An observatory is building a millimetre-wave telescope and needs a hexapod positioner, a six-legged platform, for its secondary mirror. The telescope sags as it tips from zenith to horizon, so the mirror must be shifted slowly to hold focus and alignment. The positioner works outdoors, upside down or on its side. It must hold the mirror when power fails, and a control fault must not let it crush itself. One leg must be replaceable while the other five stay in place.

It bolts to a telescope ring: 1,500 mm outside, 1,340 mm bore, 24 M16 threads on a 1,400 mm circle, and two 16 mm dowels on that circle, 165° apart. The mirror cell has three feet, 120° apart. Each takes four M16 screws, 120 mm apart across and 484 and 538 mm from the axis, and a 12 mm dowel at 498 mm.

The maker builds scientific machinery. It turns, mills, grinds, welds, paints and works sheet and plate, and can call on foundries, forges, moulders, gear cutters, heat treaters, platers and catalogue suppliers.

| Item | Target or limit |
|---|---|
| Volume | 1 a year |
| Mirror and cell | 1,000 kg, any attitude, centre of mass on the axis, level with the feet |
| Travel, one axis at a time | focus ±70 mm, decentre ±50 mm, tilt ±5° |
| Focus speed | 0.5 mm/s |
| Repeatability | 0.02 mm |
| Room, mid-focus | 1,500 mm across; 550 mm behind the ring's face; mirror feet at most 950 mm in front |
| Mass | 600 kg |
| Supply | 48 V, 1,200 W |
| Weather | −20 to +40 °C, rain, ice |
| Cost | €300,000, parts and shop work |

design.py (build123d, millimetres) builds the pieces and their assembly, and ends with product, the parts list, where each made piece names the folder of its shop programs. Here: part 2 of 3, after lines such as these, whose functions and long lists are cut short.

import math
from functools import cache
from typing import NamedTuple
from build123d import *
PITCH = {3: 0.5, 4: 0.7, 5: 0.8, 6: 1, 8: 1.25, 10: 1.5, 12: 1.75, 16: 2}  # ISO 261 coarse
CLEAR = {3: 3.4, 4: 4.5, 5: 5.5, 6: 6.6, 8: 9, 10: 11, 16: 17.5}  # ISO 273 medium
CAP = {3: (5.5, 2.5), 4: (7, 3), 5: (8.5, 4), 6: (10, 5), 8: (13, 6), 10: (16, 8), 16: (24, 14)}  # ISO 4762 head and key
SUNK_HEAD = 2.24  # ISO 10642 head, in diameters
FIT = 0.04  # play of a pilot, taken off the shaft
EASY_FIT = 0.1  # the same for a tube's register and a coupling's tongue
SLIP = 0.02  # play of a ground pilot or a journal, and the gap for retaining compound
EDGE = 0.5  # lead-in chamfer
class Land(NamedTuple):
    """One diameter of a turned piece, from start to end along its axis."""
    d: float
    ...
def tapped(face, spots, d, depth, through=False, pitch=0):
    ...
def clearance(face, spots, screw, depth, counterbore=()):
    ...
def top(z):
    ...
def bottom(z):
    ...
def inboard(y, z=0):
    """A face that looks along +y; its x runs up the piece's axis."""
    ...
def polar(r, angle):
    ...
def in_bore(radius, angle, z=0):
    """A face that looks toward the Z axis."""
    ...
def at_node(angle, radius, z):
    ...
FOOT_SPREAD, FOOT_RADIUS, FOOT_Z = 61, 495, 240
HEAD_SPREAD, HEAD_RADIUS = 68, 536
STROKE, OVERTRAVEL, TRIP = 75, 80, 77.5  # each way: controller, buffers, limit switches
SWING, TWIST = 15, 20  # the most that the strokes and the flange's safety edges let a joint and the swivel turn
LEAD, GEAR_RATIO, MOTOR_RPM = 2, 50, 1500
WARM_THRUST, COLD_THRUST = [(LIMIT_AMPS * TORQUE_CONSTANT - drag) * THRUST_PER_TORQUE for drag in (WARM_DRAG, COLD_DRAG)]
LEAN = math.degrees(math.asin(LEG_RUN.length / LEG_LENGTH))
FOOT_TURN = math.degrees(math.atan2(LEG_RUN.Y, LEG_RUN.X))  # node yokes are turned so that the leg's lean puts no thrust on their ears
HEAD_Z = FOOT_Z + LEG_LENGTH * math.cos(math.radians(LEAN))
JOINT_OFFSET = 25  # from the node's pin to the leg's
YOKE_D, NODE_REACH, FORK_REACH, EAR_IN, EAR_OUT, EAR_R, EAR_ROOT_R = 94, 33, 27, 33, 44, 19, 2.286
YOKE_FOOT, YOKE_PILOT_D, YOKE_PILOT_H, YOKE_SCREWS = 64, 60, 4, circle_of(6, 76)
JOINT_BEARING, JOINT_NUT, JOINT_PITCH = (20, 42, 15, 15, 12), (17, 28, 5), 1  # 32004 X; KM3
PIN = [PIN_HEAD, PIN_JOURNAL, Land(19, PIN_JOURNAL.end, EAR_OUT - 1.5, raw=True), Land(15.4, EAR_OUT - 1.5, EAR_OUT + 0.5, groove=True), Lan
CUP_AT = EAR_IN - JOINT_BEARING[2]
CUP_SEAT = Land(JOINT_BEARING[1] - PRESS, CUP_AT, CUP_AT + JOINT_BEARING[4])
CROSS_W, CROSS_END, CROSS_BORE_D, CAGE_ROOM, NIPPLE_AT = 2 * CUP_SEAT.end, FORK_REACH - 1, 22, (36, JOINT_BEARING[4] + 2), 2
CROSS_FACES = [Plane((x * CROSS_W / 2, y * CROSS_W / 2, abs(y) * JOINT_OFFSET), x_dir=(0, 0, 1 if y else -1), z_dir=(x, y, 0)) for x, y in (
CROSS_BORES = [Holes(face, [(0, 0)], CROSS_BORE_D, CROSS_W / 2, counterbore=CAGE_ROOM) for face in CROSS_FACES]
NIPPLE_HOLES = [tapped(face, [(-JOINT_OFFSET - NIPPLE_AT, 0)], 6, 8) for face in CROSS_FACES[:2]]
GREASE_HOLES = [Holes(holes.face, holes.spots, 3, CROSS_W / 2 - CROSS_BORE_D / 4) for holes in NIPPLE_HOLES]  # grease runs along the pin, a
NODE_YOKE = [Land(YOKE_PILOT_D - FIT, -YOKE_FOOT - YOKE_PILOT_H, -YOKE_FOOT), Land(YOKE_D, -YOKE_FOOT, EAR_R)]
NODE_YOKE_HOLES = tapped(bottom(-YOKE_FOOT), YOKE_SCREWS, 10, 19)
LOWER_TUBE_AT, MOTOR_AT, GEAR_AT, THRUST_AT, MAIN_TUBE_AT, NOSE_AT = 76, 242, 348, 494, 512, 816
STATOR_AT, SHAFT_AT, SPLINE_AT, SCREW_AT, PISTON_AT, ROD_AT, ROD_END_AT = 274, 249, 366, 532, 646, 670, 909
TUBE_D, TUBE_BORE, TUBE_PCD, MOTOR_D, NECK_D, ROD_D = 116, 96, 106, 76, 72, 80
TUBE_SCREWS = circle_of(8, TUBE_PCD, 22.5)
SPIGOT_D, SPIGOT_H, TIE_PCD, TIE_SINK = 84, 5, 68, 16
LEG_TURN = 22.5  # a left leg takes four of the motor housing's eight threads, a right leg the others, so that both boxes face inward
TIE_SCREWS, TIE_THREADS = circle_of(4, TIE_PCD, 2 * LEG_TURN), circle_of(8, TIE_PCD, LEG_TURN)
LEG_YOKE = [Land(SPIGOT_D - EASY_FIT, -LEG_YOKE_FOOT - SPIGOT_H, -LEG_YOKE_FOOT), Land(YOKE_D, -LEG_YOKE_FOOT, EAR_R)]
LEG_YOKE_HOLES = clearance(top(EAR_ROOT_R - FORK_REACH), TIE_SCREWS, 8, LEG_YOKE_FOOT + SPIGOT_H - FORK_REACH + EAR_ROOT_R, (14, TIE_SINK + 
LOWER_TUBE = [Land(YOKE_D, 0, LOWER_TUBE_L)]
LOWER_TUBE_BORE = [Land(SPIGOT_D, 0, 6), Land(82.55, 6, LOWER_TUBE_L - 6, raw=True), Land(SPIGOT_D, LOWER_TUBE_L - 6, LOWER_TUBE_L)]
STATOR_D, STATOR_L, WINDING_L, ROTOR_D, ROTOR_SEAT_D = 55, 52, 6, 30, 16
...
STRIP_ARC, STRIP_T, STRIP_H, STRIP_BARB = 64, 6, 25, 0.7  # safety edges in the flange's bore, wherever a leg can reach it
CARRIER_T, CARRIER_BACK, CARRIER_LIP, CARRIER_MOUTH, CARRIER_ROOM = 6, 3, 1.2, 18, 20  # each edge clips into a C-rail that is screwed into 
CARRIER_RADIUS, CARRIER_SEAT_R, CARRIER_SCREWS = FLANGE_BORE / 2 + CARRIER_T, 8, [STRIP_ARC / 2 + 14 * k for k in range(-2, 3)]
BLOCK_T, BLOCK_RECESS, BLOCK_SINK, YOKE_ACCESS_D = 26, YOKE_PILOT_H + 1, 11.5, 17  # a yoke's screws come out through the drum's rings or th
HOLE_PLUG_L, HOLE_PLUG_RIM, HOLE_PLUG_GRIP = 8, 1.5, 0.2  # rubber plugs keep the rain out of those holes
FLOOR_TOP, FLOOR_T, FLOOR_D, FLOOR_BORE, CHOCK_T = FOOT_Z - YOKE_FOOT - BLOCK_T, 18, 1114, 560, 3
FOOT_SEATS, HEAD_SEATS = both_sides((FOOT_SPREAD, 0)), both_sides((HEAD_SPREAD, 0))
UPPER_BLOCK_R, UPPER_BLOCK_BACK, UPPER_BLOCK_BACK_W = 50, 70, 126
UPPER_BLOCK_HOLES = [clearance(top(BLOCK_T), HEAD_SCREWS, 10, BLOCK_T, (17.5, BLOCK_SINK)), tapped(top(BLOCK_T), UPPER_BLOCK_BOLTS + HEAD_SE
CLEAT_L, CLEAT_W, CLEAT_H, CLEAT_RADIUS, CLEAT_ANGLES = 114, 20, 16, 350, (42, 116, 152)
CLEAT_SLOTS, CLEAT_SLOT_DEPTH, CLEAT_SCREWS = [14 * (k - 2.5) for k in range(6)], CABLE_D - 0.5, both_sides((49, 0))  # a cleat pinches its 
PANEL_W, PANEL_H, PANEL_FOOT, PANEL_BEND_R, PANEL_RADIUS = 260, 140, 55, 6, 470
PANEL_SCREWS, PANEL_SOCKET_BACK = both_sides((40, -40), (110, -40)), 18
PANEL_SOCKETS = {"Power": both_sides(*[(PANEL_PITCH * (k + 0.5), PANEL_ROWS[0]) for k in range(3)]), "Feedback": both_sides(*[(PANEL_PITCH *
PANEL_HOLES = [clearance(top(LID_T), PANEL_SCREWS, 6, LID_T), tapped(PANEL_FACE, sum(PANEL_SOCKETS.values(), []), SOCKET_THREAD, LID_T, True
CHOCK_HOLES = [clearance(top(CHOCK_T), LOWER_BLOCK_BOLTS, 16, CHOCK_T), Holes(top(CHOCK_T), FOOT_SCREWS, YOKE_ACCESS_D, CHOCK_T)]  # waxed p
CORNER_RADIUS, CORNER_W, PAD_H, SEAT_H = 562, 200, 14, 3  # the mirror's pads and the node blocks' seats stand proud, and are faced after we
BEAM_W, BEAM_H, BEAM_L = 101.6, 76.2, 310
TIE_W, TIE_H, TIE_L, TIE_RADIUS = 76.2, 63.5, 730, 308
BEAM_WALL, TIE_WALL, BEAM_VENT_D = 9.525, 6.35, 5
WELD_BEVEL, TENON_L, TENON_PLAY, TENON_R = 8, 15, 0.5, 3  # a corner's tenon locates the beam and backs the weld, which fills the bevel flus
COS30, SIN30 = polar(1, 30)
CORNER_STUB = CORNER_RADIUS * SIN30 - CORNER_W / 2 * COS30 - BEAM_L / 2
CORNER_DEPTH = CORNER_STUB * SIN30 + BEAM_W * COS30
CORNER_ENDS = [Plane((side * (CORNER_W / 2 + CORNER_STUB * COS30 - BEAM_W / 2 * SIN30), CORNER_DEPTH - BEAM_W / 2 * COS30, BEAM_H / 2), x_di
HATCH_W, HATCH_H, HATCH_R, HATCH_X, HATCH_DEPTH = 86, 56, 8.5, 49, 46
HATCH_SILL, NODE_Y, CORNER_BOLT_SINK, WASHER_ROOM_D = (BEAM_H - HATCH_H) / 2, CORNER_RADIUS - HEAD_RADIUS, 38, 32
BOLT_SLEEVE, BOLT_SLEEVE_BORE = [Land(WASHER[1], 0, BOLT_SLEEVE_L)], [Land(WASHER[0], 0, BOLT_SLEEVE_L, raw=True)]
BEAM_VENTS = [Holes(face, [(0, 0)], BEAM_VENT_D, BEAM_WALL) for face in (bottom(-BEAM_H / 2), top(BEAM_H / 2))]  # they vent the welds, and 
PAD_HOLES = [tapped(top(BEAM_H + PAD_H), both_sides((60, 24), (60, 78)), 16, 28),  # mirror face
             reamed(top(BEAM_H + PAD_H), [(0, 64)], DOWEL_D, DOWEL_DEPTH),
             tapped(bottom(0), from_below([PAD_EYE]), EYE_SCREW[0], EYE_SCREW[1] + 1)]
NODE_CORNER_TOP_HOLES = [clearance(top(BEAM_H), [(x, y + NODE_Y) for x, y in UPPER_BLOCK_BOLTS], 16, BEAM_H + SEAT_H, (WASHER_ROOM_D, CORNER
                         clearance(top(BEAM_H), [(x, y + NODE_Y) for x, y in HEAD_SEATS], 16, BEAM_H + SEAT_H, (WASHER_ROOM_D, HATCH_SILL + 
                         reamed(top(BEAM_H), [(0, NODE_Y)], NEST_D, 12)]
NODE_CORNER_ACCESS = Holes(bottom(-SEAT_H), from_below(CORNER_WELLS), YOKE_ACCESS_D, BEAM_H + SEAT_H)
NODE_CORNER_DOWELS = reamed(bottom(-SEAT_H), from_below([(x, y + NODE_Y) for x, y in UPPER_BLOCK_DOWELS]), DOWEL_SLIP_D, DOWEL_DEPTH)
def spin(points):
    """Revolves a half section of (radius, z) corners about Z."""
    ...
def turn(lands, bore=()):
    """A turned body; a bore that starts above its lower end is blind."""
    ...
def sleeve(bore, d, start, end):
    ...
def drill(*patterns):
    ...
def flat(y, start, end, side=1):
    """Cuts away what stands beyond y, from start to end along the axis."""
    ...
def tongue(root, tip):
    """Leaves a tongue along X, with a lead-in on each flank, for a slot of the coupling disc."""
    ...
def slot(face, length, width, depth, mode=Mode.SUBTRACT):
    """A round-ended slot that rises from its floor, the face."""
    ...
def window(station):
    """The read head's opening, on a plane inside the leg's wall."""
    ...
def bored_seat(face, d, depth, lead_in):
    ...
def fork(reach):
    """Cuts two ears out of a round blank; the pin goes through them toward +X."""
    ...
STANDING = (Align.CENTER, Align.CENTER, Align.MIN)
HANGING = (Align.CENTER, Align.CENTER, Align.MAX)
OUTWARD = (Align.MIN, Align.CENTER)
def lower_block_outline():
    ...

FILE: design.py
@cache
def make_connector_plate():
    with BuildPart() as plate:
        with BuildSketch(Plane.YZ) as section:
            Polygon((0, 0), (0, PANEL_H), (-LID_T, PANEL_H), (-LID_T, LID_T), (-PANEL_FOOT, LID_T), (-PANEL_FOOT, 0), align=None)
            fillet(section.vertices().sort_by_distance((0, 0))[1], PANEL_BEND_R)
            fillet(section.vertices().sort_by_distance((0, 0))[0], PANEL_BEND_R + LID_T)
        extrude(amount=PANEL_W / 2, both=True)
        drill(*PANEL_HOLES)
    return plate.part


# ---- Frame
@cache
def make_ring_beam():
    with BuildPart() as beam:
        with BuildSketch(Plane.YZ):
            Rectangle(BEAM_W, BEAM_H)
            offset(amount=-BEAM_WALL, mode=Mode.SUBTRACT)
        extrude(amount=BEAM_L / 2, both=True)
        chamfer([edge for end in beam.faces().filter_by(Axis.X) for edge in end.outer_wire().edges()], WELD_BEVEL)
        drill(*BEAM_VENTS)
    return beam.part


@cache
def make_tie_beam():
    with BuildPart() as beam:
        with BuildSketch(Plane.YZ):
            Rectangle(TIE_W, TIE_H)
            offset(amount=-TIE_WALL, mode=Mode.SUBTRACT)
        extrude(amount=TIE_L / 2, both=True)
        with BuildSketch(Plane.XZ):  # the bevels clear the boots
            Polygon((-TIE_L / 2, TIE_H / 2), (TIE_H - TIE_L / 2, -TIE_H / 2), (TIE_L / 2 - TIE_H, -TIE_H / 2), (TIE_L / 2, TIE_H / 2), align=None)
        extrude(amount=TIE_W, both=True, mode=Mode.INTERSECT)
    return beam.part


def corner_outline(beyond=0):
    """A corner's plan, whose ends reach that far past the beams' ends."""
    x, y = CORNER_W / 2 + (CORNER_STUB + beyond) * COS30, (CORNER_STUB + beyond) * SIN30
    half = [(CORNER_W / 2, 0), (x, y), (x - (CORNER_DEPTH - y) * SIN30 / COS30, CORNER_DEPTH)]
    with BuildSketch() as outline:
        Polygon(*half, *[(-u, v) for u, v in half[::-1]], align=None)
    return outline.sketch


def tenon_outline(end):
    with BuildSketch(end) as outline:
        RectangleRounded(BEAM_W - 2 * BEAM_WALL - TENON_PLAY, BEAM_H - 2 * BEAM_WALL - TENON_PLAY, TENON_R)
    return outline.sketch


def seat_outline():
    """The face of a node corner that its block bears on."""
    x, back, y = CORNER_W / 2, UPPER_BLOCK_BACK_W / 2, NODE_Y + UPPER_BLOCK_BACK
    half = [(x, 0), (x, y - (x - back) * SIN30 / COS30), (back, y)]
    with BuildSketch() as outline:
        Polygon(*half, *[(-u, v) for u, v in half[::-1]], align=None)
    return outline.sketch


def add_tenons():
    for end in CORNER_ENDS:
        extrude(tenon_outline(end), TENON_L, dir=end.z_dir)


def hatch_outline(side):
    with BuildSketch(Plane.XZ) as opening:
        with Locations((side * HATCH_X, BEAM_H / 2)):
            RectangleRounded(HATCH_W, HATCH_H, HATCH_R)
    return opening.sketch


def hatches(*sides):
    for side in sides:
        extrude(hatch_outline(side), HATCH_DEPTH, dir=(0, 1, 0), mode=Mode.SUBTRACT)


@cache
def make_pad_corner():
    with BuildPart() as corner:
        extrude(corner_outline(), BEAM_H + PAD_H)
        with Locations(*[(side * CORNER_W, 0, BEAM_H) for side in (-1, 1)]):
            Box(CORNER_W, 2 * CORNER_W, PAD_H, align=STANDING, mode=Mode.SUBTRACT)
        add_tenons()
        hatches(-1)
        drill(*PAD_HOLES)
    return corner.part


@cache
def make_node_corner():
    with BuildPart() as corner:
        extrude(corner_outline(), BEAM_H)
        extrude(seat_outline(), -SEAT_H)
        add_tenons()
        hatches(-1, 1)
        drill(*NODE_CORNER_TOP_HOLES, NODE_CORNER_ACCESS, NODE_CORNER_DOWELS)
    return corner.part


def upper_block_outline():
    x, back = HEAD_SPREAD + UPPER_BLOCK_R, UPPER_BLOCK_BACK_W / 2
    half = [(x, -UPPER_BLOCK_R), (x, UPPER_BLOCK_BACK - (x - back) * SIN30 / COS30), (back, UPPER_BLOCK_BACK)]
    with BuildSketch() as outline:
        Polygon(*half, *[(-u, v) for u, v in half[::-1]], align=None)
        fillet(outline.vertices().group_by(Axis.Y)[0], UPPER_BLOCK_R)
    return outline.sketch


@cache
def make_upper_node_block():
    with BuildPart() as block:
        extrude(upper_block_outline(), BLOCK_T)
        with Locations(*HEAD_SEATS):
            Cylinder(YOKE_PILOT_D / 2, BLOCK_RECESS, align=STANDING, mode=Mode.SUBTRACT)
        drill(*UPPER_BLOCK_HOLES)
    return block.part


@cache
def make_bolt_sleeve():
    with BuildPart() as tube:
        turn(BOLT_SLEEVE, BOLT_SLEEVE_BORE)
    return tube.part


# ---- Universal joints and swivel
@cache
def make_node_yoke():
    with BuildPart() as yoke:
        turn(NODE_YOKE)
        fork(NODE_REACH)
        drill(NODE_YOKE_HOLES)
    return yoke.part


@cache
def make_leg_yoke():
    with BuildPart() as yoke:
        turn(LEG_YOKE)
        fork(FORK_REACH)
        drill(LEG_YOKE_HOLES)
    return yoke.part


@cache
def make_rod_yoke():
    with BuildPart() as yoke:
        turn(ROD_YOKE)
        fork(FORK_REACH)
        drill(ROD_YOKE_HOLES)
    return yoke.part


def cross_outline(face):
    """One side of the cross: its end is round about the pin, where it swings in the yoke."""
    apex, half, back = CROSS_END * math.sqrt(2), CROSS_W / 2, -JOINT_OFFSET - CROSS_END
    with BuildSketch(face) as outline:
        Polygon((apex, 0), (apex - half, half), (back, half), (back, -half), (apex - half, -half), align=None)
        fillet(outline.vertices().sort_by(Axis.X)[-1], CROSS_END)
    return outline.sketch


@cache
def make_cross():
    with BuildPart() as cross:
        extrude(cross_outline(CROSS_FACES[0]), -CROSS_W)
        extrude(cross_outline(CROSS_FACES[1]), -CROSS_W, mode=Mode.INTERSECT)
        drill(*CROSS_BORES, *NIPPLE_HOLES, *GREASE_HOLES)
        for face in CROSS_FACES:
            bored_seat(face, CUP_SEAT.d, JOINT_BEARING[4], EDGE)
    return cross.part


@cache
def make_joint_pin():
    with BuildPart() as pin:
        turn(PIN)
    return pin.part


@cache
def make_rod_end():
    with BuildPart() as end:
        turn(ROD_END, ROD_END_BORE)
        drill(ROD_END_HOLES)
    return end.part


# ---- Leg
@cache
def make_lower_tube():
    with BuildPart() as tube:
        turn(LOWER_TUBE, LOWER_TUBE_BORE)
    return tube.part


@cache
def make_motor_housing():
    with BuildPart() as housing:
        turn(MOTOR_HOUSING, MOTOR_HOUSING_BORE)
        flat(BOX_FACE, 0, MOTOR_FLANGE_H)
        drill(*MOTOR_REAR_HOLES, MOTOR_THROUGH_HOLES, *MOTOR_SIDE_HOLES)
    return housing.part


@cache
def make_end_shield():
    with BuildPart() as shield:
        turn(SHIELD, SHIELD_BORE)
        slot(*SHIELD_NOTCH, SHIELD_T)
        drill(*SHIELD_HOLES)
    return shield.part


@cache
def make_rotor_shaft():
    with BuildPart() as shaft:
        turn(SHAFT)
        for size in SHAFT_FLATS:
            flat(*size)
        drill(SHAFT_END_HOLE)
    return shaft.part


@cache
def make_gear_housing():
    with BuildPart() as housing:
        turn(GEAR_HOUSING, GEAR_HOUSING_BORE)
        fillet(housing.edges().filter_by(GeomType.CIRCLE).sort_by_distance((0, 0, GEAR_HOUSING[0].end))[0], NECK_ROOT_R)
        flat(SPACER_FACE, 0, SPACER_AT - GEAR_AT + SPACER_FLAT_W / 2)
        drill(*GEAR_FLOOR_HOLES, GEAR_FLANGE_HOLES, GEAR_SIDE_HOLE)
    return housing.part


@cache
def make_drive_hub():
    with BuildPart() as hub:
        turn(HUB)
        tongue(HUB_H, HUB_H + TONGUE_H)
        drill(HUB_HOLES)
    return hub.part


@cache
def make_coupling_disc():
    with BuildPart() as disc:
        turn(DISC)
        for end in (Plane.XZ, Plane((0, 0, DISC_H), x_dir=(0, -1, 0), z_dir=(1, 0, 0))):
            with BuildSketch(end):
                Rectangle(TONGUE_W, DISC_SLOT_DEPTH, align=(Align.CENTER, Align.MIN))
                Trapezoid(TONGUE_W + 2 * FLANK_LEAD_IN, FLANK_LEAD_IN, 45, align=(Align.CENTER, Align.MIN))
            extrude(amount=DISC_D, both=True, mode=Mode.SUBTRACT)
    return disc.part


@cache
def make_bearing_housing():
    with BuildPart() as housing:
        turn(THRUST_HOUSING, THRUST_HOUSING_BORE)
        drill(THRUST_HOLES)
    return housing.part


@cache
def make_bearing_spacer():
    with BuildPart() as spacer:
        turn(BEARING_SPACER, BEARING_SPACER_BORE)
    return spacer.part


@cache
def make_ring_nut():
    with BuildPart() as nut:
        turn(RING_NUT, RING_NUT_BORE)
        drill(RING_NUT_HOLES)
    return nut.part


@cache
def make_piston():
    with BuildPart() as piston:
        turn(PISTON, PISTON_BORE)
        slot(PISTON_KEY_HOLES.face, KEY_L, KEY_W, KEY_H)
        drill(PISTON_HOLES, PISTON_KEY_HOLES)
    return piston.part


@cache
def make_piston_ring():
    with BuildPart() as ring:
        turn(PISTON_RING, PISTON_RING_BORE)
    return ring.part


@cache
def make_guide_key():
    with BuildPart() as key:
        slot(top(0), KEY_L - 2 * FIT, KEY_W - 2 * FIT, KEY_H, Mode.ADD)
        drill(KEY_HOLES)
    return key.part


@cache
def make_rod():
    with BuildPart() as rod:
        turn(ROD, ROD_BORE)
        slot(inboard(SCALE_FLOOR, READ_HEAD_AT - ROD_AT), *SCALE_GROOVE, ROD_D / 2 - SCALE_FLOOR)
        drill(*ROD_HOLES)
    return rod.part


@cache
def make_main_tube():
    with BuildPart() as tube:
        turn(MAIN_TUBE, MAIN_TUBE_BORE)
        flat(RAIL_FACE, RAIL_AT - MAIN_TUBE_AT - RAIL_L / 2 - 1, RAIL_AT - MAIN_TUBE_AT + RAIL_L / 2 + 1)
        slot(inboard(KEY_FLOOR, KEY_AT - MAIN_TUBE_AT), SLOT_L, KEY_W, TUBE_D / 2 - KEY_FLOOR)
        with Locations(*[RAIL_SEAT * Pos(*spot) for spot in SWITCH_SPOTS]):
            Hole(SWITCH_ROOM_D / 2, SWITCH_ROOM_DEPTH)
        extrude(window(MAIN_TUBE_AT), TUBE_D / 2, dir=(0, 1, 0), mode=Mode.SUBTRACT)
        drill(*MAIN_TUBE_END_HOLES, *MAIN_TUBE_SIDE_HOLES)
    return tube.part


@cache
def make_nose():
    with BuildPart() as nose:
        turn(NOSE, NOSE_BORE)
        extrude(window(NOSE_AT), TUBE_D / 2, dir=(0, 1, 0), mode=Mode.SUBTRACT)
        drill(NOSE_HOLES)
    return nose.part


@cache
def make_stop_buffer():
    with BuildPart() as buffer:
        with BuildSketch():
            Circle(BUFFER_D / 2)
            Circle(STOP_RIM_D / 2, mode=Mode.SUBTRACT)
        extrude(amount=BUFFER_T)
    return buffer.part

@cache
def make_switch_rail():
    with BuildPart() as rail:
        Box(RAIL_L, RAIL_W, RAIL_T, align=STANDING)
        drill(*RAIL_HOLES)
    return rail.part


def box_outline(inset=0, ledge=0):
    with BuildSketch() as outline:
        RectangleRounded(BOX_L - 2 * inset, BOX_W - 2 * (inset + ledge), BOX_POCKET_R + BOX_WALL - inset if inset else BOX_R)
    return outline.sketch


@cache
def make_terminal_box():
    with BuildPart() as box:
        extrude(box_outline(), BOX_H)
        extrude(top(LEDGE_Z) * box_outline(BOX_WALL), BOX_H, mode=Mode.SUBTRACT)
        extrude(top(BOX_FLOOR) * box_outline(BOX_WALL, LEDGE_W), BOX_H, mode=Mode.SUBTRACT)
        extrude(top(BOX_H - GROOVE_DEPTH) * (box_outline(GROOVE_INSET - GROOVE_W / 2) - box_outline(GROOVE_INSET + GROOVE_W / 2)), GROOVE_DEPTH, mode=Mode.SUBTRACT)
        drill(*BOX_HOLES)
    return box.part


@cache
def make_box_lid():
    with BuildPart() as lid:
        extrude(box_outline(), LID_T)
        drill(*LID_HOLES)
    return lid.part


@cache
def make_box_spacer():
    with BuildPart() as spacer:
        turn(SPACER, SPACER_BORE)
    return spacer.part


@cache
def make_leg_board():
    with BuildPart() as board:
        with BuildSketch():
            RectangleRounded(BOARD_L, BOARD_W, BOARD_R)
            with Locations(*BOARD_SCREWS):
                Circle(1.6, mode=Mode.SUBTRACT)
            with Locations(*BOARD_PEGS):
                Circle(BOARD_PEG_D / 2, mode=Mode.SUBTRACT)
        extrude(amount=BOARD_T)
    return board.part


# ---- Bought parts, to their catalogue sizes
@cache
def make_cap_screw(d, length):
    head, key = CAP[d]
    with BuildPart() as screw:
        spin([(0, -length), (0.4 * d, -length), (d / 2, 0.1 * d - length), (d / 2, 0), (head / 2, 0), (head / 2, d), (0, d)])
        with BuildSketch(top(d)):
            RegularPolygon(key / 2, 6, major_radius=False)
        extrude(amount=-0.55 * d, mode=Mode.SUBTRACT)
    return screw.part


@cache
def make_countersunk_screw(d, length):
    with BuildPart() as screw:
        spin([(0, -length), (0.4 * d, -length), (d / 2, 0.1 * d - length), (d / 2, (1 - SUNK_HEAD) * d / 2), (SUNK_HEAD * d / 2, 0), (0, 0)])
        with BuildSketch():
            RegularPolygon(0.625 * d / 2, 6, major_radius=False)
        extrude(amount=-0.4 * d, mode=Mode.SUBTRACT)
    return screw.part


@cache
def make_set_screw(d, length):
    with BuildPart() as screw:
        turn([Land(d, -length, 0, PITCH[d])])
        with BuildSketch():
            RegularPolygon(d / 4, 6, major_radius=False)
        extrude(amount=-0.6 * d, mode=Mode.SUBTRACT)
    return screw.part


@cache
def make_hole_plug(d, cable_d=0):
    """A rubber plug, drawn before its hole squeezes it; with a cable through it, it is slit down one side"""
    with BuildPart() as plug:
        turn([Land(d + 2 * HOLE_PLUG_GRIP, -HOLE_PLUG_L, 0), Land(d + 2 * HOLE_PLUG_RIM, 0, HOLE_PLUG_RIM)])
        if cable_d:
            Hole(cable_d / 2)
    return plug.part


@cache
def make_chock():
    with BuildPart() as chock:
        extrude(lower_block_outline(), CHOCK_T)
        drill(*CHOCK_HOLES)
    return chock.part


@cache
def make_dowel(d, length):
    with BuildPart() as dowel:
        turn([Land(d, 0, length)])
    return dowel.part


@cache
def make_eye_bolt():
    with BuildPart() as eye:
        turn([Land(EYE_SCREW[0], -EYE_SCREW[1], 0, PITCH[EYE_SCREW[0]]), Land(EYE_COLLAR[0], 0, EYE_COLLAR[1])])
        with Locations(Pos(0, 0, EYE_AT) * Rot(0, 90, 0)):
            Torus(*EYE_RING)
    return eye.part


@cache
def make_ring(bore, d, width):
    """A bush, seal, washer or one ring of a ball bearing"""
    with BuildPart() as ring:
        sleeve(bore, d, 0, width)
    return ring.part


@cache
def make_grease_nipple():
    with BuildPart() as nipple:
        hexagon(7, 3)
        turn([Land(6, -5.5, 3), Land(4.5, 3, 6), Land(6.5, 6, 10)], [Land(2, -5.5, 10, raw=True)])
    return nipple.part


def make_inner_ring(bore, d, width):
    return make_ring(bore, bore + 0.32 * (d - bore), width)


def make_outer_ring(bore, d, width):
    return make_ring(bore + 0.32 * (d - bore) + 0.1, d, width)


def race(size, z):
    """Radius at z of the cone on which a tapered roller bearing parts; its cup's back is at z = 0."""
    bore, d, overall = size[:3]
    return bore / 2 + (d - bore) / 2 * (0.45 + 0.3 * z / overall)


@cache
def make_cup(size):
    r, width = size[1] / 2, size[4]
    with BuildPart() as cup:
        spin([(race(size, 0), 0), (r - EDGE, 0), (r, EDGE), (r, width), (race(size, width), width)])
    return cup.part


@cache
def make_cone(size):  # drawn just clear of its cup, though the locknut preloads it
    r, back = size[0] / 2, size[2]
    front = max(back - size[3], EDGE)
    with BuildPart() as cone:
        spin([(r, front), (race(size, front) - SLIP / 2, front), (race(size, back) - SLIP / 2, back), (r + EDGE, back), (r, back - EDGE)])
    return cone.part


@cache
def make_locknut(thread, d, height):
    with BuildPart() as nut:
        sleeve(thread, d, 0, height)
        with PolarLocations(d / 2, 4):
            Box(4, 5, height, align=STANDING, mode=Mode.SUBTRACT)
    return nut.part


@cache
def make_stator():
    with BuildPart() as stator:
        turn([Land(STATOR_D - FIT, 0, STATOR_L)], [Land(ROTOR_D + 4, 0, WINDING_L), Land(ROTOR_D + 1, WINDING_L, STATOR_L - WINDING_L), Land(ROTOR_D + 4, STATOR_L - WINDING_L, STATOR_L)])
    return stator.part


def keyed_bore(d, start, end):
    """A bore with the flat that the rotor shaft drives."""
    with BuildSketch(top(start)) as bore:
        Circle(d / 2)
        with Locations((0, d - FLAT_DEPTH + SLIP)):
            Rectangle(d, d, mode=Mode.SUBTRACT)
    extrude(bore.sketch, end - start, dir=(0, 0, 1), mode=Mode.SUBTRACT)


BRAKE_TAPS = tapped(bottom(-BRAKE_L), ENCODER_SCREWS, 3, 7)


@cache
def make_brake_body():
    with BuildPart() as body:
        turn([Land(BRAKE_D, -BRAKE_L, 0)], [Land(12, -BRAKE_L, -13), Land(17, -13, -9), Land(36, -9, -5), Land(17, -5, 0)])
        drill(clearance(bottom(-BRAKE_L), BRAKE_SCREWS, 3, BRAKE_L), BRAKE_TAPS)
    return body.part


@cache
def make_brake_disc():
    with BuildPart() as disc:
        turn([Land(15, -12, -8.8), Land(35, -8.8, -5.2), Land(15, -5.2, -1)])
        keyed_bore(BRAKE_BORE, -12, -1)
    return disc.part


@cache
def make_encoder_case():
    with BuildPart() as case:
        Cylinder(ENCODER_D / 2, ENCODER_L, align=HANGING)
        with Locations((0, 0, -6)):
            Cylinder(11, 8, align=HANGING, mode=Mode.SUBTRACT)
        Cylinder(5.5, 6, align=HANGING, mode=Mode.SUBTRACT)
        drill(clearance(bottom(-ENCODER_L), ENCODER_SCREWS, 3, ENCODER_L))
    return case.part


@cache
def make_encoder_disc():
    with BuildPart() as disc:
        turn([Land(21, -12, -10), Land(10, -10, -1)], [Land(ENCODER_BORE, -12, -1)])
    return disc.part


@cache
def make_circular_spline():  # with the unit's case and the outer ring of its cross roller bearing
    with BuildPart() as spline:
        turn([Land(SPLINE_D - SLIP, 0, SPLINE_H)], [Land(FLEX_D + 0.2, 0, OUTPUT_FOOT - 0.5), Land(OUTPUT_D + 0.1, OUTPUT_FOOT - 0.5, SPLINE_H)])
        drill(clearance(top(SPLINE_H), SPLINE_SCREWS, 3, SPLINE_H))
    return spline.part


@cache
def make_flexspline():  # with the unit's output flange
    with BuildPart() as cup:
        turn([Land(FLEX_D, WAVE_AT - SPLINE_AT, OUTPUT_FOOT, raw=True), Land(OUTPUT_D, OUTPUT_FOOT, OUTPUT_H)], [Land(FLEX_D - 1.4, WAVE_AT - SPLINE_AT, OUTPUT_FOOT, raw=True), Land(OUTPUT_PILOT_D, OUTPUT_FOOT, OUTPUT_H)])
        drill(OUTPUT_TAPS._replace(through=True))
    return cup.part


@cache
def make_wave_generator():
    with BuildPart() as generator:
        turn([Land(FLEX_D - 1.6, 0, 6), Land(18, 6, WAVE_HUB_L + 2)], [Land(CLEAR[4], 0, WAVE_HUB_L + 2)])
        Cylinder(WAVE_BORE / 2, 1.5, align=STANDING, mode=Mode.SUBTRACT)
        keyed_bore(WAVE_BORE, 0, WAVE_HUB_L)
    return generator.part


@cache
def make_roller_screw():
    tip = TANG_AT - SCREW_AT
    with BuildPart() as screw:
        turn([Land(SCREW_END_D, tip, SCREW_THREAD.start), Land(THRUST_BEARING[0], SCREW_THREAD.start, 0), Land(40, 0, 10), Land(SCREW_D, 10, SCREW_L)])
        tongue(tip + TANG_L, tip)
    return screw.part


@cache
def make_roller_nut():
    with BuildPart() as nut:
        turn([Land(NUT_FLANGE_D, -NUT_FLANGE_H, 0), Land(NUT_D - FIT, 0, NUT_L)], [Land(SCREW_D + 0.1, -NUT_FLANGE_H, NUT_L)])
        drill(clearance(top(0), NUT_SCREWS, 6, NUT_FLANGE_H))
    return nut.part


@cache
def make_scale():  # drawn in one with the resin that fills its groove flush, so that the wiper seals across it
    with BuildPart() as strip:
        slot(top(0), *[size - EASY_FIT for size in SCALE_GROOVE], ROD_D / 2 - SCALE_FLOOR, Mode.ADD)
        with Locations(Pos(0, 0, -SCALE_FLOOR) * Rot(0, 90, 0)):
            Cylinder(ROD[0].d / 2 - SLIP, SCALE_GROOVE[0], mode=Mode.INTERSECT)
    return strip.part


@cache
def make_read_head():
    with BuildPart() as head:
        Box(*READ_HEAD, align=HANGING)
        drill(READ_HEAD_TAPS)
    return head.part


@cache
def make_edge_carrier():
    with BuildPart() as carrier:
        with BuildSketch(Plane.XZ) as section:
            with Locations((FLANGE_BORE / 2, 0)):
                Rectangle(CARRIER_T, STRIP_H, align=OUTWARD)
                Rectangle(CARRIER_LIP, CARRIER_MOUTH, align=OUTWARD, mode=Mode.SUBTRACT)
            with Locations((FLANGE_BORE / 2 + CARRIER_LIP, 0)):
                Rectangle(CARRIER_T - CARRIER_LIP - CARRIER_BACK, CARRIER_ROOM, align=OUTWARD, mode=Mode.SUBTRACT)
        revolve(section.sketch, Axis.Z, STRIP_ARC)
        with Locations(*[in_bore(CARRIER_RADIUS - CARRIER_BACK, a).offset(EASY_FIT) for a in CARRIER_SCREWS]):
            CounterSinkHole(CLEAR[4] / 2, SUNK_HEAD * 4 / 2 + EASY_FIT, CARRIER_T, 90)
    return carrier.part


@cache
def make_safety_edge():
    foot = CARRIER_T - CARRIER_BACK - EASY_FIT
    with BuildPart() as strip:
        with BuildSketch(Plane.XZ) as section:
            with Locations((FLANGE_BORE / 2 - STRIP_T, 0)):
                RectangleRounded(STRIP_T - FIT, STRIP_H, 1, align=OUTWARD)
                Rectangle(STRIP_T + foot, CARRIER_MOUTH - EASY_FIT, align=OUTWARD)
            with Locations((FLANGE_BORE / 2 + CARRIER_LIP + FIT, 0)):
                Rectangle(foot - CARRIER_LIP - FIT, CARRIER_MOUTH + 2 * STRIP_BARB, align=OUTWARD)
            chamfer(section.vertices().group_by(Axis.X)[-1], 1)
        revolve(section.sketch, Axis.Z, STRIP_ARC)
    return strip.part


@cache
def make_limit_switch():
    with BuildPart() as switch:
        turn([Land(SENSOR_D, 0, SWITCH_L - 8), Land(10, SWITCH_L - 8, SWITCH_L)])
    return switch.part


def hexagon(across, height):
    with BuildSketch() as outline:
        RegularPolygon(across / 2, 6, major_radius=False)
    extrude(outline.sketch, height)


@cache
def make_switch_nut():
    with BuildPart() as nut:
        hexagon(18, 6)
        Hole(SENSOR_D / 2)
    return nut.part


@cache
def make_vent():
    with BuildPart() as vent:
        hexagon(17, 6)
        Cylinder(6, 8, align=HANGING)
    return vent.part


@cache
def make_lid_seal():
    """An O-ring, as it lies in the box's groove before the lid squeezes it."""
    path = box_outline(GROOVE_INSET).wire()
    with BuildPart() as seal:
        with BuildSketch(Plane(path @ 0, z_dir=path % 0)) as cord:
            Circle(CORD_D / 2)
        sweep(cord.sketch, path)
    return seal.part


@cache
def make_sensor_socket():
    with BuildPart() as socket:
        hexagon(14, 3)
        turn([Land(SENSOR_SOCKET_THREAD, -SOCKET_TAIL, 3), Land(10, 3, SENSOR_SOCKET_H)])
        with Locations((0, 0, SENSOR_SOCKET_H)):
            Hole(SENSOR_PLUG_THREAD / 2, SENSOR_PLUG_GRIP + 2)
    return socket.part


@cache
def make_sensor_plug():
    with BuildPart() as plug:
        turn([Land(SENSOR_PLUG_THREAD, -SENSOR_PLUG_GRIP, 0), Land(10, 0, 7), Land(9, 7, 18), Land(6.5, 18, SENSOR_PLUG_L)])
    return plug.part


@cache
def make_angled_socket():
    with BuildPart() as socket:
        turn([Land(SOCKET_THREAD, -SOCKET_TAIL, 0), Land(22, 0, 4), Land(19, 4, SOCKET_H + 9.5)])
        with Locations(Pos(0, 0, SOCKET_H) * Rot(0, -90, 0)):
            Cylinder(PLUG_D / 2, SOCKET_REACH + PLUG_GRIP, align=STANDING)
    return socket.part


@cache
def make_cable_plug():
    with BuildPart() as plug:
        turn([Land(13, -PLUG_L, -38), Land(18, -38, -16), Land(21, -16, 0)], [Land(PLUG_D, -PLUG_GRIP, 0)])
    return plug.part


@cache
def make_panel_socket():
    with BuildPart() as socket:
        hexagon(22, 4)
        turn([Land(13, -PANEL_SOCKET_BACK, -8), Land(SOCKET_THREAD, -8, 4), Land(PLUG_D, 4, 22)], [Land(13, 10, 22)])
    return socket.part


@cache
def make_lead_bush():
    with BuildPart() as bush:
        turn([Land(LEAD_D, -LEAD_BUSH_L, 0), Land(LEAD_D + 2, 0, 1.5)], [Land(LEAD_D - 1.6, -LEAD_BUSH_L, 1.5, raw=True)])
    return bush.part


def boot(cuff_at, cuff_r, folds, root_r, crest_r):
    """A ribbed sleeve that follows the node yoke (-Z) and, beyond the joint, the leg (leaning toward +X), with a band clamp on each cuff."""
    step = (cuff_at - NODE_CUFF) / (2 * folds)
    rings = [(NODE_CUFF - CUFF_L, YOKE_D / 2), (NODE_CUFF, YOKE_D / 2)]
    for k in range(1, 2 * folds):
        t = NODE_CUFF + k * step
        rings.append((t, BOOT_CREST_R + (crest_r - BOOT_CREST_R) * min(k / folds, 1) if k % 2 else BOOT_ROOT_R if t < JOINT_OFFSET + FORK_REACH else root_r))
    rings += [(cuff_at, cuff_r), (cuff_at + CUFF_L, cuff_r)]

    def skin(wall):
        wires = []
        for t, r in rings:
            r += wall or (0 if NODE_CUFF < t < cuff_at else -CUFF_GRIP)
            tilt = LEAN * min(max((t - NODE_CUFF) / (-2 * NODE_CUFF), 0), 1)
            wires.append(Wire.make_circle(r, Plane(Rot(0, LEAN * (t > 0), 0) * Pos(0, 0, t) * Rot(0, tilt - LEAN * (t > 0), 0))))
        return Solid.make_loft(wires, ruled=True)

    with BuildPart() as cover:
        add(skin(BOOT_WALL))
        for cuff, r in ((Pos(0, 0, NODE_CUFF - CUFF_L / 2), YOKE_D / 2), (Rot(0, LEAN, 0) * Pos(0, 0, cuff_at + CUFF_L / 2) * Rot(0, 0, 180), cuff_r)):
            with Locations(cuff):
                Cylinder(r + BOOT_WALL + BAND_T, BAND_W)
                with Locations((0, r + BOOT_WALL + BAND_T)):
                    Box(*BAND_LOCK)
        add(skin(0), mode=Mode.SUBTRACT)
    return cover.part


@cache
def make_foot_boot():
    return boot(FOOT_CUFF, YOKE_D / 2, FOOT_BOOT_FOLDS, BOOT_ROOT_R, BOOT_CREST_R)


@cache
def make_head_boot():
    return boot(HEAD_CUFF, TUBE_D / 2, HEAD_BOOT_FOLDS, BELLOWS_ROOT_R, BELLOWS_CREST_R)


# ---- Where each copy sits, on which body, and in what order it goes in
# The ring nut and every screw of a leg take thread lock; a leg's bolted faces, its rail and its box are bedded in sealant
# Screws inside a leg are of class 12.9; those in the weather are of class 10.9, with a zinc flake coat
# The node blocks, plated all over, are bedded on the aluminium in sealant, which also fills the yoke screws' open counterbores; the M16 take thread lock
# Gear, screw and all bearings run on a synthetic grease for -40 C, and the lip seals and wipers are of a compound for that cold
places, bodies, joins = {}, {"drum": []}, []
joints, loops, couples, drives, slings, cables = [], [], [], [], [], []
UP = Vector(0, 0, 1)


def copies(name, body, *spots):
    """Adds copies of a piece to a body, and gives their names."""
    known = places.setdefault(name, [])
    names = [f"{name}-{len(known) + k + 1}" for k in range(len(spots))]
    known += [spot.location if isinstance(spot, Plane) else spot for spot in spots]
    bodies.setdefault(body, []).extend(names)
    return names


def screws(name, body, face, spots):
    """Screws whose heads bear on a face."""
    return copies(name, body, *[face * Pos(*spot) for spot in spots])


def put(names, way=None, travel=0):
    return {"put": names} if way is None else {"put": names, "from": tuple(way), "travel": travel}


def group(name, *steps):
    return {"group": name, "steps": list(steps)}


def join(kind, first, others):
    joins.extend([first[0], other, kind] for other in others)


def hinge(name, on, moves, at, axis, swing=None):
    joints.append({"name": name, "type": "hinge", "on": on, "moves": moves, "at": tuple(at), "axis": tuple(axis), **({"range": [-swing, swing]} if swing else {})})


def cable(d, *points):
    cables.append({"d": d, "finish": "black rubber", "through": [[body, tuple(at), tuple(way)] for body, at, way in points]})


def universal_joint(label, node_body, node, fork_body, fork_plane, fork_yoke):
    """Cross, bearings, pins and node yoke on a leg's fork; gives the node yoke and the steps."""
    cross_body, along = f"{label} cross", -fork_plane.z_dir
    frame = Plane(node.origin, x_dir=node.z_dir.cross(along), z_dir=along)
    cross, yoke = copies("Cross", cross_body, frame), copies("Node yoke", node_body, node)
    fittings, pinning = [], []
    for holes in NIPPLE_HOLES:
        mouth = Plane(frame * holes.face.location)
        fittings.append(put(screws("Grease nipple", cross_body, mouth, holes.spots), mouth.z_dir, 10))
    for body, holder, ears in ((fork_body, fork_plane, fork_yoke), (node_body, node, yoke)):
        far, near = [Plane(holder.origin, x_dir=along, z_dir=holder.x_dir * side) for side in (1, -1)]
        seats = far.offset(CUP_AT), near.offset(CUP_AT)
        cups, cones = copies("Joint bearing cup", cross_body, *seats), copies("Joint bearing cone", body, *seats)
        pin, nut = copies("Joint pin", body, far), copies("Joint locknut", body, far.offset(EAR_OUT))
        join("press", cross, cups)
        join("press", pin, ears + cones)
        fittings += [put([cup, cone], seat.z_dir, 20) for cup, cone, seat in zip(cups, cones, seats)]
        pinning.append([put(pin, near.z_dir, 100), put(nut, far.z_dir, 10)])
    return yoke, [group(cross_body, put(cross), *fittings), put([f"@{cross_body}"], fork_plane.z_dir, 90), *pinning[0], put(yoke, -node.z_dir, 90), *pinning[1]]


def motor(n, leg):
    """Motor, brake and encoder, with the gear's wave generator on the shaft."""
    body, rotor, up, down = f"leg {n}", f"rotor {n}", leg.z_dir, -leg.z_dir
    at, under = lambda s: leg * Pos(0, 0, s), lambda s: leg * bottom(s).location
    housing, seal = copies("Motor housing", body, at(MOTOR_AT)), copies("Shaft seal", body, at(MOTOR_AT + SEAL_AT))
    stator, shield = copies("Stator", body, at(STATOR_AT)), copies("End shield", body, at(MOTOR_AT - SPIGOT_H))
    shaft, magnets = copies("Rotor shaft", rotor, at(SHAFT_AT)), copies("Rotor", rotor, at(STATOR_AT + WINDING_L))
    seats = at(SHAFT_AT + FRONT_JOURNAL), at(SHAFT_AT - MOTOR_BEARING[2])
    inner, outer = copies("Motor bearing inner ring", rotor, *seats), copies("Motor bearing outer ring", body, *seats)
    brake = copies("Brake", body, at(BRAKE_AT)) + copies("Brake disc", rotor, at(BRAKE_AT))
    encoder = copies("Encoder", body, at(ENCODER_AT)) + copies("Encoder disc", rotor, at(ENCODER_AT))
    join("glue", housing, stator + outer[:1])  # retaining compound
    join("glue", shaft, magnets + encoder[1:])
    join("glue", shield, outer[1:])
    join("press", housing, seal)
    join("press", shaft, inner)
    return [group(rotor, put(shaft), put(magnets, down, 140), put([inner[0], outer[0]], up, 60), put([inner[1], outer[1]], down, 70)),
            put(housing), put(seal, up, 20), put(stator, down, 100), put([f"@{rotor}"], down, 160), put(shield, down, 70),
            put(screws("Screw M3x12", body, under(BRAKE_AT), SHIELD_SCREWS), down, 60),
            put(brake, down, 50), put(screws("Screw M3x40", body, under(ENCODER_AT), BRAKE_SCREWS), down, 60),
            put(encoder, down, 25), put(screws("Screw M3x25", body, under(ENCODER_AT - ENCODER_L), ENCODER_SCREWS), down, 35),
            put(copies("Wave generator", rotor, at(WAVE_AT)), up, 20), put(copies("Shaft screw, thread lock", rotor, at(WAVE_AT + WAVE_HUB_L + 2)), up, 20)]


def gear(n, leg):
    """The gear unit and the coupling, in the leg's neck; the wave generator goes in last, with the motor, whose shaft is turned as it enters."""
    body, screw_body, up, down = f"leg {n}", f"screw {n}", leg.z_dir, -leg.z_dir
    at, hub = lambda s: leg * Pos(0, 0, s), leg * Pos(0, 0, HUB_AT) * Rot(0, 0, 90)
    unit = copies("Circular spline", body, at(SPLINE_AT)) + copies("Flexspline", screw_body, at(SPLINE_AT))
    return [group(f"gear {n}", put(unit), put(copies("Drive hub", screw_body, hub), up, 10), put(screws("Screw M5x16", screw_body, hub * Pos(0, 0, HUB_H - HUB_SINK), OUTPUT_SCREWS), up, 40)),
            group(f"motor {n}", *motor(n, leg)),
            put(copies("Gear housing", body, at(GEAR_AT))), put([f"@gear {n}"], up, 140), put(screws("Screw M3x40", body, at(SPLINE_AT + SPLINE_H), SPLINE_SCREWS), up, 150),
            put([f"@motor {n}"], down, 50), put(screws("Screw M5x120", body, leg * bottom(MOTOR_AT - SPIGOT_H).location, NECK_SCREWS), down, 190),
            put(copies("Coupling disc", screw_body, at(DISC_AT)), up, 100)]


def ram(n, leg):
    """Rod, piston and roller screw with its thrust bearings. Lowered onto the gear, it is turned until the tang drops in and the flange closes by hand."""
    body, rod_body, screw_body, up, down = f"leg {n}", f"rod {n}", f"screw {n}", leg.z_dir, -leg.z_dir
    at, under = lambda s: leg * Pos(0, 0, s), lambda s: leg * bottom(s).location
    rod, scale_ = copies("Rod", rod_body, at(ROD_AT)), copies("Scale", rod_body, leg * inboard(SCALE_FLOOR, READ_HEAD_AT).location)
    piston, ring = copies("Piston", rod_body, at(PISTON_AT)), copies("Piston ring", rod_body, at(PISTON_AT - SKIRT_L))
    screw, nut = copies("Roller screw", screw_body, at(SCREW_AT)), copies("Roller nut", rod_body, at(PISTON_AT))
    housing, buffer = copies("Bearing housing", body, at(THRUST_AT)), copies("Stop buffer", body, at(THRUST_AT + THRUST_L - STOP_RIM_H))
    seats = [at(THRUST_AT + THRUST_SEAT + k * THRUST_BEARING[2]) for k in range(2)]
    inner, outer = copies("Thrust bearing inner ring", screw_body, *seats), copies("Thrust bearing outer ring", body, *seats)
    join("glue", rod, scale_)
    join("glue", housing, buffer)
    join("press", piston, ring)
    return [group(f"thrust bearing {n}", put(housing), *[put(list(pair), up, 60) for pair in zip(inner, outer)], put(copies("Ring nut", body, at(SCREW_AT)), up, 25), put(buffer, up, 10)),
            put(rod), put(scale_, leg.y_dir, 10), put(piston, down, 20), put(ring, down, 30), put(screw + nut, down, 190),
            put(screws("Screw M6x50", rod_body, under(PISTON_AT - NUT_FLANGE_H), NUT_SCREWS), down, 280),
            put([f"@thrust bearing {n}"], down, 130), put(copies("Bearing spacer", screw_body, at(LOCKNUT_AT + LOCKNUT_H)), down, 90),
            put(copies("Screw locknut", screw_body, at(LOCKNUT_AT)), down, 70)]


def nose_unit(n, leg):
    body = f"leg {n}"
    nose, buffer = copies("Nose", body, leg.offset(NOSE_AT)), copies("Stop buffer", body, leg.offset(NOSE_AT + NOSE_FOOT + STOP_RIM_H - BUFFER_T))
    bush, wiper = copies("Guide bush", body, leg.offset(NOSE_AT + BUSH_AT)), copies("Wiper", body, leg.offset(NOSE_AT + BUSH_AT + BUSH[2]))
    join("press", nose, bush + wiper)
    join("glue", nose, buffer)
    return [put(nose), put(bush, leg.z_dir, 60), put(wiper, leg.z_dir, 15), put(buffer, -leg.z_dir, 10)]


def swivel(n, leg, fork_plane, yoke):
    rod_body, yoke_body = f"rod {n}", f"rod yoke {n}"
    end = copies("Rod end", rod_body, fork_plane.offset(ROD_END_AT - ROD_FORK_AT))
    seats = leg * bottom(ROD_END_AT + SWIVEL_SEATS[0]).location, leg.offset(ROD_END_AT + SWIVEL_SEATS[1])
    cups, cones = copies("Swivel bearing cup", rod_body, *seats), copies("Swivel bearing cone", yoke_body, *seats)
    seal = copies("Swivel seal", rod_body, leg.offset(ROD_END_AT + ROD_END_H - SWIVEL_SEAL[2]))
    join("press", end, cups + seal)
    join("glue", yoke, cones)  # retaining compound
    return [put(end), put([cups[0], cones[0]], -leg.z_dir, 30), put([cups[1], cones[1]], leg.z_dir, 30), put(seal, leg.z_dir, 15), put(yoke, leg.z_dir, 60),
            put(copies("Swivel locknut", yoke_body, fork_plane.offset(STEM_NUT - SWIVEL_NUT_H)), -leg.z_dir, 20)]


def sensors(n, leg):
    """The rail that covers the key's slot, with the read head under it, and limit switches and vent on it."""
    body, out = f"leg {n}", leg.y_dir
    rail = leg * inboard(RAIL_FACE, RAIL_AT).location
    face = rail * Pos(0, 0, RAIL_T)
    bar, dowel = copies("Switch rail", body, rail), screws("Rail dowel", body, face * Pos(0, 0, -RAIL_DOWEL[1]), [RAIL_DOWEL_SPOT])
    grommet = screws("Cable grommet", body, face, [READ_HEAD_SPOT])
    join("press", bar, dowel + grommet)
    return [group(f"rail {n}", put(bar), put(dowel, out, 20), put(screws("Read head", body, rail, [READ_HEAD_SPOT]), -out, 15),
                  put(screws("Screw M3x16", body, face * Pos(*READ_HEAD_SPOT), READ_HEAD_SCREWS), out, 25), put(grommet, out, 15)),
            put([f"@rail {n}"], out, 30), put(screws("Screw M4x16", body, face, RAIL_SCREWS), out, 25),
            put(screws("Limit switch", body, rail * Pos(0, 0, SWITCH_SET_BACK), SWITCH_SPOTS), out, 20), put(screws("Switch nut", body, face, SWITCH_SPOTS), out, 45),
            put(screws("Vent", body, face, [VENT_SPOT]), out, 15)]


def terminal_box(n, leg):
    """The sockets go into the loose lid with their tails free. Every lead and tail is plugged into the board, and the lid goes on last."""
    body, out = f"leg {n}", leg.y_dir
    box = leg * inboard(BOX_FACE, BOX_AT).location
    floor, board, lid = box * Pos(0, 0, BOX_FLOOR), box * Pos(BOARD_X, 0, LEDGE_Z), box * Pos(0, 0, BOX_H + LID_T)
    case, bush = copies("Terminal box", body, box), copies("Lead bush", body, floor * Pos(LEAD_AT - BOX_AT, 0))
    join("press", case, bush)  # its shank has ribs that bite in the hole
    steps = [put(copies("Box spacer", body, leg * inboard(SPACER_FACE, SPACER_AT).location), out, 30), put(case, out, 30), put(bush, out, 30),
             put(screws("Screw M4x12", body, floor, BOX_SCREWS), out, 40), put(screws("Screw M4x20", body, floor, [SPACER_SPOT]), out, 50),
             put(copies("Leg board", body, board), out, 25), put(screws("Screw M3x6", body, board * Pos(0, 0, BOARD_T), BOARD_SCREWS), out, 25),
             put(copies("Lid seal", body, box * Pos(0, 0, BOX_H - GROOVE_DEPTH + CORD_D / 2)), out, 10)]
    sockets = [copies(f"{use} socket", body, lid * Pos(*spot))[0] for use, spot in zip(CABLE_USES, SOCKET_SPOTS)]
    plugs = [copies(f"{use} plug", body, lid * Pos(x - SOCKET_REACH, y, SOCKET_H) * Rot(0, 90, 0))[0] for use, (x, y) in zip(CABLE_USES, SOCKET_SPOTS)]
    sensor_sockets = [name for use, spots in SENSOR_SOCKETS.items() for name in screws(f"{use} socket", body, lid, spots)]
    sensor_plugs = [name for use, spots in SENSOR_SOCKETS.items() for name in screws(f"{use} plug", body, lid * Pos(0, 0, SENSOR_SOCKET_H), spots)]
    return steps + [group(f"lid {n}", put(copies("Box lid", body, lid * Pos(0, 0, -LID_T))), put(sockets, out, 15), put(sensor_sockets, out, 15)),
                    put([f"@lid {n}"], out, 15), put(screws("Screw M3x12", body, lid, LID_SCREWS), out, 20), put(sensor_plugs, out, 15), put(plugs, -leg.z_dir, 20)]


def boot_on(name, yoke, centre, way, vertical, node_body, leg_body):
    """A boot over one joint, clamped to the node yoke and to the leg."""
    cover = copies(name, node_body, Plane(centre, x_dir=(way.X, way.Y, 0), z_dir=vertical))
    join("press", yoke, cover)
    slings.append([cover[0], node_body, leg_body])  # it carries nothing: it bends with the joint, and the upper one stretches with the rod
    return {"put": cover, "in_place": "opened"}


def behind_inlet(across, height):
    return "drum", (across, PANEL_RADIUS + LID_T - PANEL_SOCKET_BACK, FLOOR_TOP + height), (0, 1, 0)

def wire_leg(n, leg, drop):
    """The leads inside the leg, its three sensor cables, and its two cables to the connector plate. drop: the angle at which these hang."""
    body = f"leg {n}"

    def route(*points):
        return [(body, leg.from_local_coords(at), leg.from_local_coords(way) - leg.origin) for at, way in points]

    def header(name):
        x, y = BOARD_HEADERS[name]
        return y, BOX_FACE + LEDGE_Z + BOARD_T + 3, BOX_AT + BOARD_X + x

    def from_stator(x):
        return ((x, STATOR_D / 2 - 6, STATOR_AT), down), ((x, LEAD_RADIUS - 2, LEAD_AT + 2.5), out), ((x, BOX_FACE + 6, LEAD_AT + 2.5), out)

    out, into, up, down = (0, 1, 0), (0, -1, 0), (0, 0, 1), (0, 0, -1)
    lid, roof = BOX_FACE + BOX_H + LID_T, BOX_FACE + BOX_H - 3
    (power_s, power_x), (signal_s, signal_x) = [(BOX_AT + x, y) for x, y in SOCKET_SPOTS]
    (stator_x, on_board, _), board_end = header("stator"), BOX_AT + BOARD_X + BOARD_L / 2
    cable(LEAD_CABLE_D, *route(*from_stator(-1.5), ((-6, roof, LEAD_AT + 25), up), ((-6, roof, board_end + 20), up), ((stator_x / 2 - 3, roof - 3, board_end + 30), (0.95, -0.3, 0)),
                               ((stator_x, on_board, board_end + 20), down), (header("stator"), down)))
    cable(THERMISTOR_CABLE_D, *route(*from_stator(2), (header("thermistor"), up)))
    for name, x, y, s in (("brake", -2, BRAKE_D / 2, BRAKE_AT - 20), ("encoder", 2, ENCODER_D / 2, ENCODER_AT - 10)):
        cable(LEAD_CABLE_D, *route(((x, y, s), out), ((x, LEAD_RADIUS + 1, BRAKE_AT - 8), up), ((x, LEAD_RADIUS + 1, LEAD_AT - 12), up), ((x, BOX_FACE + 1.5, LEAD_AT - 2), out), ((x, BOX_FACE + 6, LEAD_AT - 2), out), (header(name), up)))
    # The sockets' tails are 150 long, so that the lid can lie beside the open box; they are drawn without this slack
    cable(LEAD_CABLE_D, *route((header("power"), up), ((power_x, roof - 8, power_s - 12), up), ((power_x, lid - SOCKET_TAIL, power_s), out)))
    cable(SENSOR_CABLE_D, *route((header("feedback"), up), ((signal_x + 3, roof - 6, board_end - 8), up), ((signal_x, roof - 10, signal_s - 12), up), ((signal_x, lid - SOCKET_TAIL, signal_s), out)))
    tip, plug = RAIL_FACE + SWITCH_SET_BACK + SWITCH_L, lid + SENSOR_SOCKET_H + SENSOR_PLUG_L
    sources = (("upper limit", tip, RAIL_AT + SWITCH_SPOTS[1][0], -24), ("lower limit", tip, RAIL_AT + SWITCH_SPOTS[0][0], -2), ("read head", RAIL_FACE + 2 * RAIL_T, READ_HEAD_AT, 3))
    for (name, y, s, lane), (socket_s, x) in zip(sources, [(BOX_AT + x, y) for x, y in SENSOR_SPOTS]):
        along_rail = [((x, RAIL_FACE + 12, RAIL_AT - 30), down), ((x, RAIL_FACE + 14, RAIL_AT - 100), down)] if x else []
        under_rail = [((0, RAIL_FACE, s), out)] if name == "read head" else []
        cable(SENSOR_CABLE_D, *route(*under_rail, ((0, y, s), out), ((0.7 * x, y + 18, s - 20), down), *along_rail, ((x, plug + 18, socket_s + 20), down), ((x, plug, socket_s), into)))
        cable(LEAD_CABLE_D, *route(((x, lid - SOCKET_TAIL, socket_s), into), ((x, roof - 11, socket_s - 13), down), ((lane, roof - 11, board_end + 25), down), ((lane, on_board, board_end), down), (header(name), down)))

    side, drop = math.copysign(1, drop), abs(drop)
    cleats = [a for a in CLEAT_ANGLES if a > drop]
    for k, (use, (x, y)) in enumerate(zip(CABLE_USES, SOCKET_SPOTS)):
        lane = 2 * (len(CLEAT_ANGLES) - len(cleats)) + k
        radius, lying = CLEAT_RADIUS + CLEAT_SLOTS[lane], FLOOR_TOP + CABLE_D / 2

        def on_ring(angle, z=lying, fall=0):
            return "drum", at_node(side * angle, radius, z).position, Vector(*polar(side, side * angle), -fall).normalized()

        across, height = PANEL_SOCKETS[use][2 * (lane // 2) + (side > 0)]
        way = [on_ring(a) for a in range(cleats[0] - 4, CLEAT_ANGLES[-1] + 5, 2) if a % 20 == 0 or a + 4 in cleats or a - 4 in cleats]
        cable(CABLE_D, *route(((y, lid + SOCKET_H, BOX_AT + x - SOCKET_REACH - PLUG_L), down), ((y, lid + SOCKET_H + 6, MOTOR_AT + 40), down)), on_ring(cleats[0] - 31, lying + 80, 3), *way,
              behind_inlet(across, height))


def leg_ends(lower, side):
    """A leg rises from the lower node at that angle to the upper node on that side of it."""
    return (at_node(lower, FOOT_RADIUS, FOOT_Z) * Pos(side * FOOT_SPREAD, 0)).position, (at_node(lower + 60 * side, HEAD_RADIUS, HEAD_Z) * Pos(-side * HEAD_SPREAD, 0)).position


def build_leg(n, lower, side):
    foot, head = leg_ends(lower, side)
    up, pins = (head - foot).normalized(), (*polar(1, lower + 90 + side * FOOT_TURN), 0)
    foot_node, head_node = Plane(foot, x_dir=pins, z_dir=UP), Plane(head, x_dir=pins, z_dir=-UP)
    across = foot_node.x_dir.cross(up)
    leg_fork, rod_fork = Plane(foot + up * JOINT_OFFSET, x_dir=across, z_dir=-up), Plane(foot + up * ROD_FORK_AT, x_dir=across, z_dir=up)
    leg = Plane(foot, x_dir=across.rotate(Axis((0, 0, 0), up), -side * LEG_TURN), z_dir=up)
    body, rod, yoke_body, key = f"leg {n}", f"rod {n}", f"rod yoke {n}", leg * inboard(KEY_FLOOR, KEY_AT).location

    # The controller keeps each leg clear of the flange's bore, which it would meet at about 9 degrees outward; a safety edge there stops all six drives if it fails to.
    hinge(f"foot swing {n}", "drum", f"foot {n} cross", foot, foot_node.x_dir, SWING)
    hinge(f"foot lean {n}", f"foot {n} cross", body, leg_fork.origin, across, SWING)
    joints.append({"name": f"leg {n}", "type": "slide", "on": body, "moves": rod, "at": tuple(foot + up * NOSE_AT), "axis": tuple(up), "range": [-STROKE, STROKE]})
    hinge(f"screw {n}", body, f"screw {n}", foot + up * SCREW_AT, up)
    hinge(f"motor {n}", body, f"rotor {n}", foot + up * STATOR_AT, up)
    hinge(f"twist {n}", rod, yoke_body, foot + up * ROD_END_AT, up, TWIST)
    hinge(f"head lean {n}", yoke_body, f"head {n} cross", rod_fork.origin, across, SWING)
    if n == 1:
        hinge(f"head swing {n}", f"head {n} cross", "frame", head, head_node.x_dir, SWING)
    else:
        loops.extend({"between": [f"head {n} cross", "frame"], "at": tuple(head + head_node.x_dir * pin), "axis": tuple(head_node.x_dir)} for pin in (-EAR_OUT, EAR_OUT))
    couples.append({"follows": f"screw {n}", "drive": f"leg {n}", "ratio": -360 / LEAD, "between": [f"Roller screw-{n}", f"Roller nut-{n}"], "unit": True})
    couples.append({"follows": f"motor {n}", "drive": f"screw {n}", "ratio": -GEAR_RATIO, "between": [f"Wave generator-{n}", f"Flexspline-{n}"], "unit": True})
    # At the current limit a leg gives 20 kN cold, 27 kN warm and 34 kN with no drag at all; a pin's two bearings are rated 54 kN static, and the screw's thrust bearing 43 kN.
    drives.append({"joint": f"leg {n}", "by": [f"Stator-{n}", f"Rotor-{n}"], "rated": round(COLD_THRUST, -3), "peak": round(WARM_THRUST, -3),
                   "speed": MOTOR_RPM / 60 / GEAR_RATIO * LEAD, "brake": True})

    leg_yoke, rod_yoke = copies("Leg yoke", body, leg_fork), copies("Rod yoke", yoke_body, rod_fork)
    foot_yoke, foot_joint = universal_joint(f"foot {n}", "drum", foot_node, body, leg_fork, leg_yoke)
    head_yoke, head_joint = universal_joint(f"head {n}", "frame", head_node, yoke_body, rod_fork, rod_yoke)
    steps = [group(f"ram {n}", *ram(n, leg)), group(f"nose {n}", *nose_unit(n, leg)), group(f"swivel {n}", *swivel(n, leg, rod_fork, rod_yoke)),
             *gear(n, leg), put([f"@ram {n}"], up, 140), put(copies("Main tube", body, leg.offset(MAIN_TUBE_AT)), up, 420),
             put(screws("Screw M5x50", body, leg * bottom(THRUST_AT - GEAR_FLANGE_H).location, TUBE_SCREWS), -up, 60),
             put(copies("Guide key", rod, key), leg.y_dir, 25), put(screws("Screw M4x12", rod, key * Pos(0, 0, KEY_H - KEY_SINK), KEY_SCREWS), leg.y_dir, 30),
             put([f"@nose {n}"], up, 170), put(screws("Screw M5x30", body, leg * Pos(0, 0, NOSE_AT + NOSE_H), TUBE_SCREWS), up, 120),
             put([f"@swivel {n}"], up, 50), put(screws("Screw M5x16", rod, rod_fork.offset(ROD_END_AT + ROD_END_H - ROD_END_SINK - ROD_FORK_AT), ROD_END_SCREWS), up, 90), *sensors(n, leg),
             put(copies("Lower tube", body, leg.offset(LOWER_TUBE_AT)), -up, 80), put(leg_yoke, -up, 20),
             put(screws("Tie screw", body, leg_fork * Pos(0, 0, -FORK_REACH - TIE_SINK), TIE_SCREWS), -up, 280),
             *terminal_box(n, leg), *foot_joint, *head_joint,
             boot_on("Foot boot", foot_yoke, foot, up, UP, "drum", body), boot_on("Head boot", head_yoke, head, -up, -UP, "frame", body)]
    wire_leg(n, leg, (lower + 20 * side + 180) % 360 - 180)
    return group(f"strut {n}", *steps)
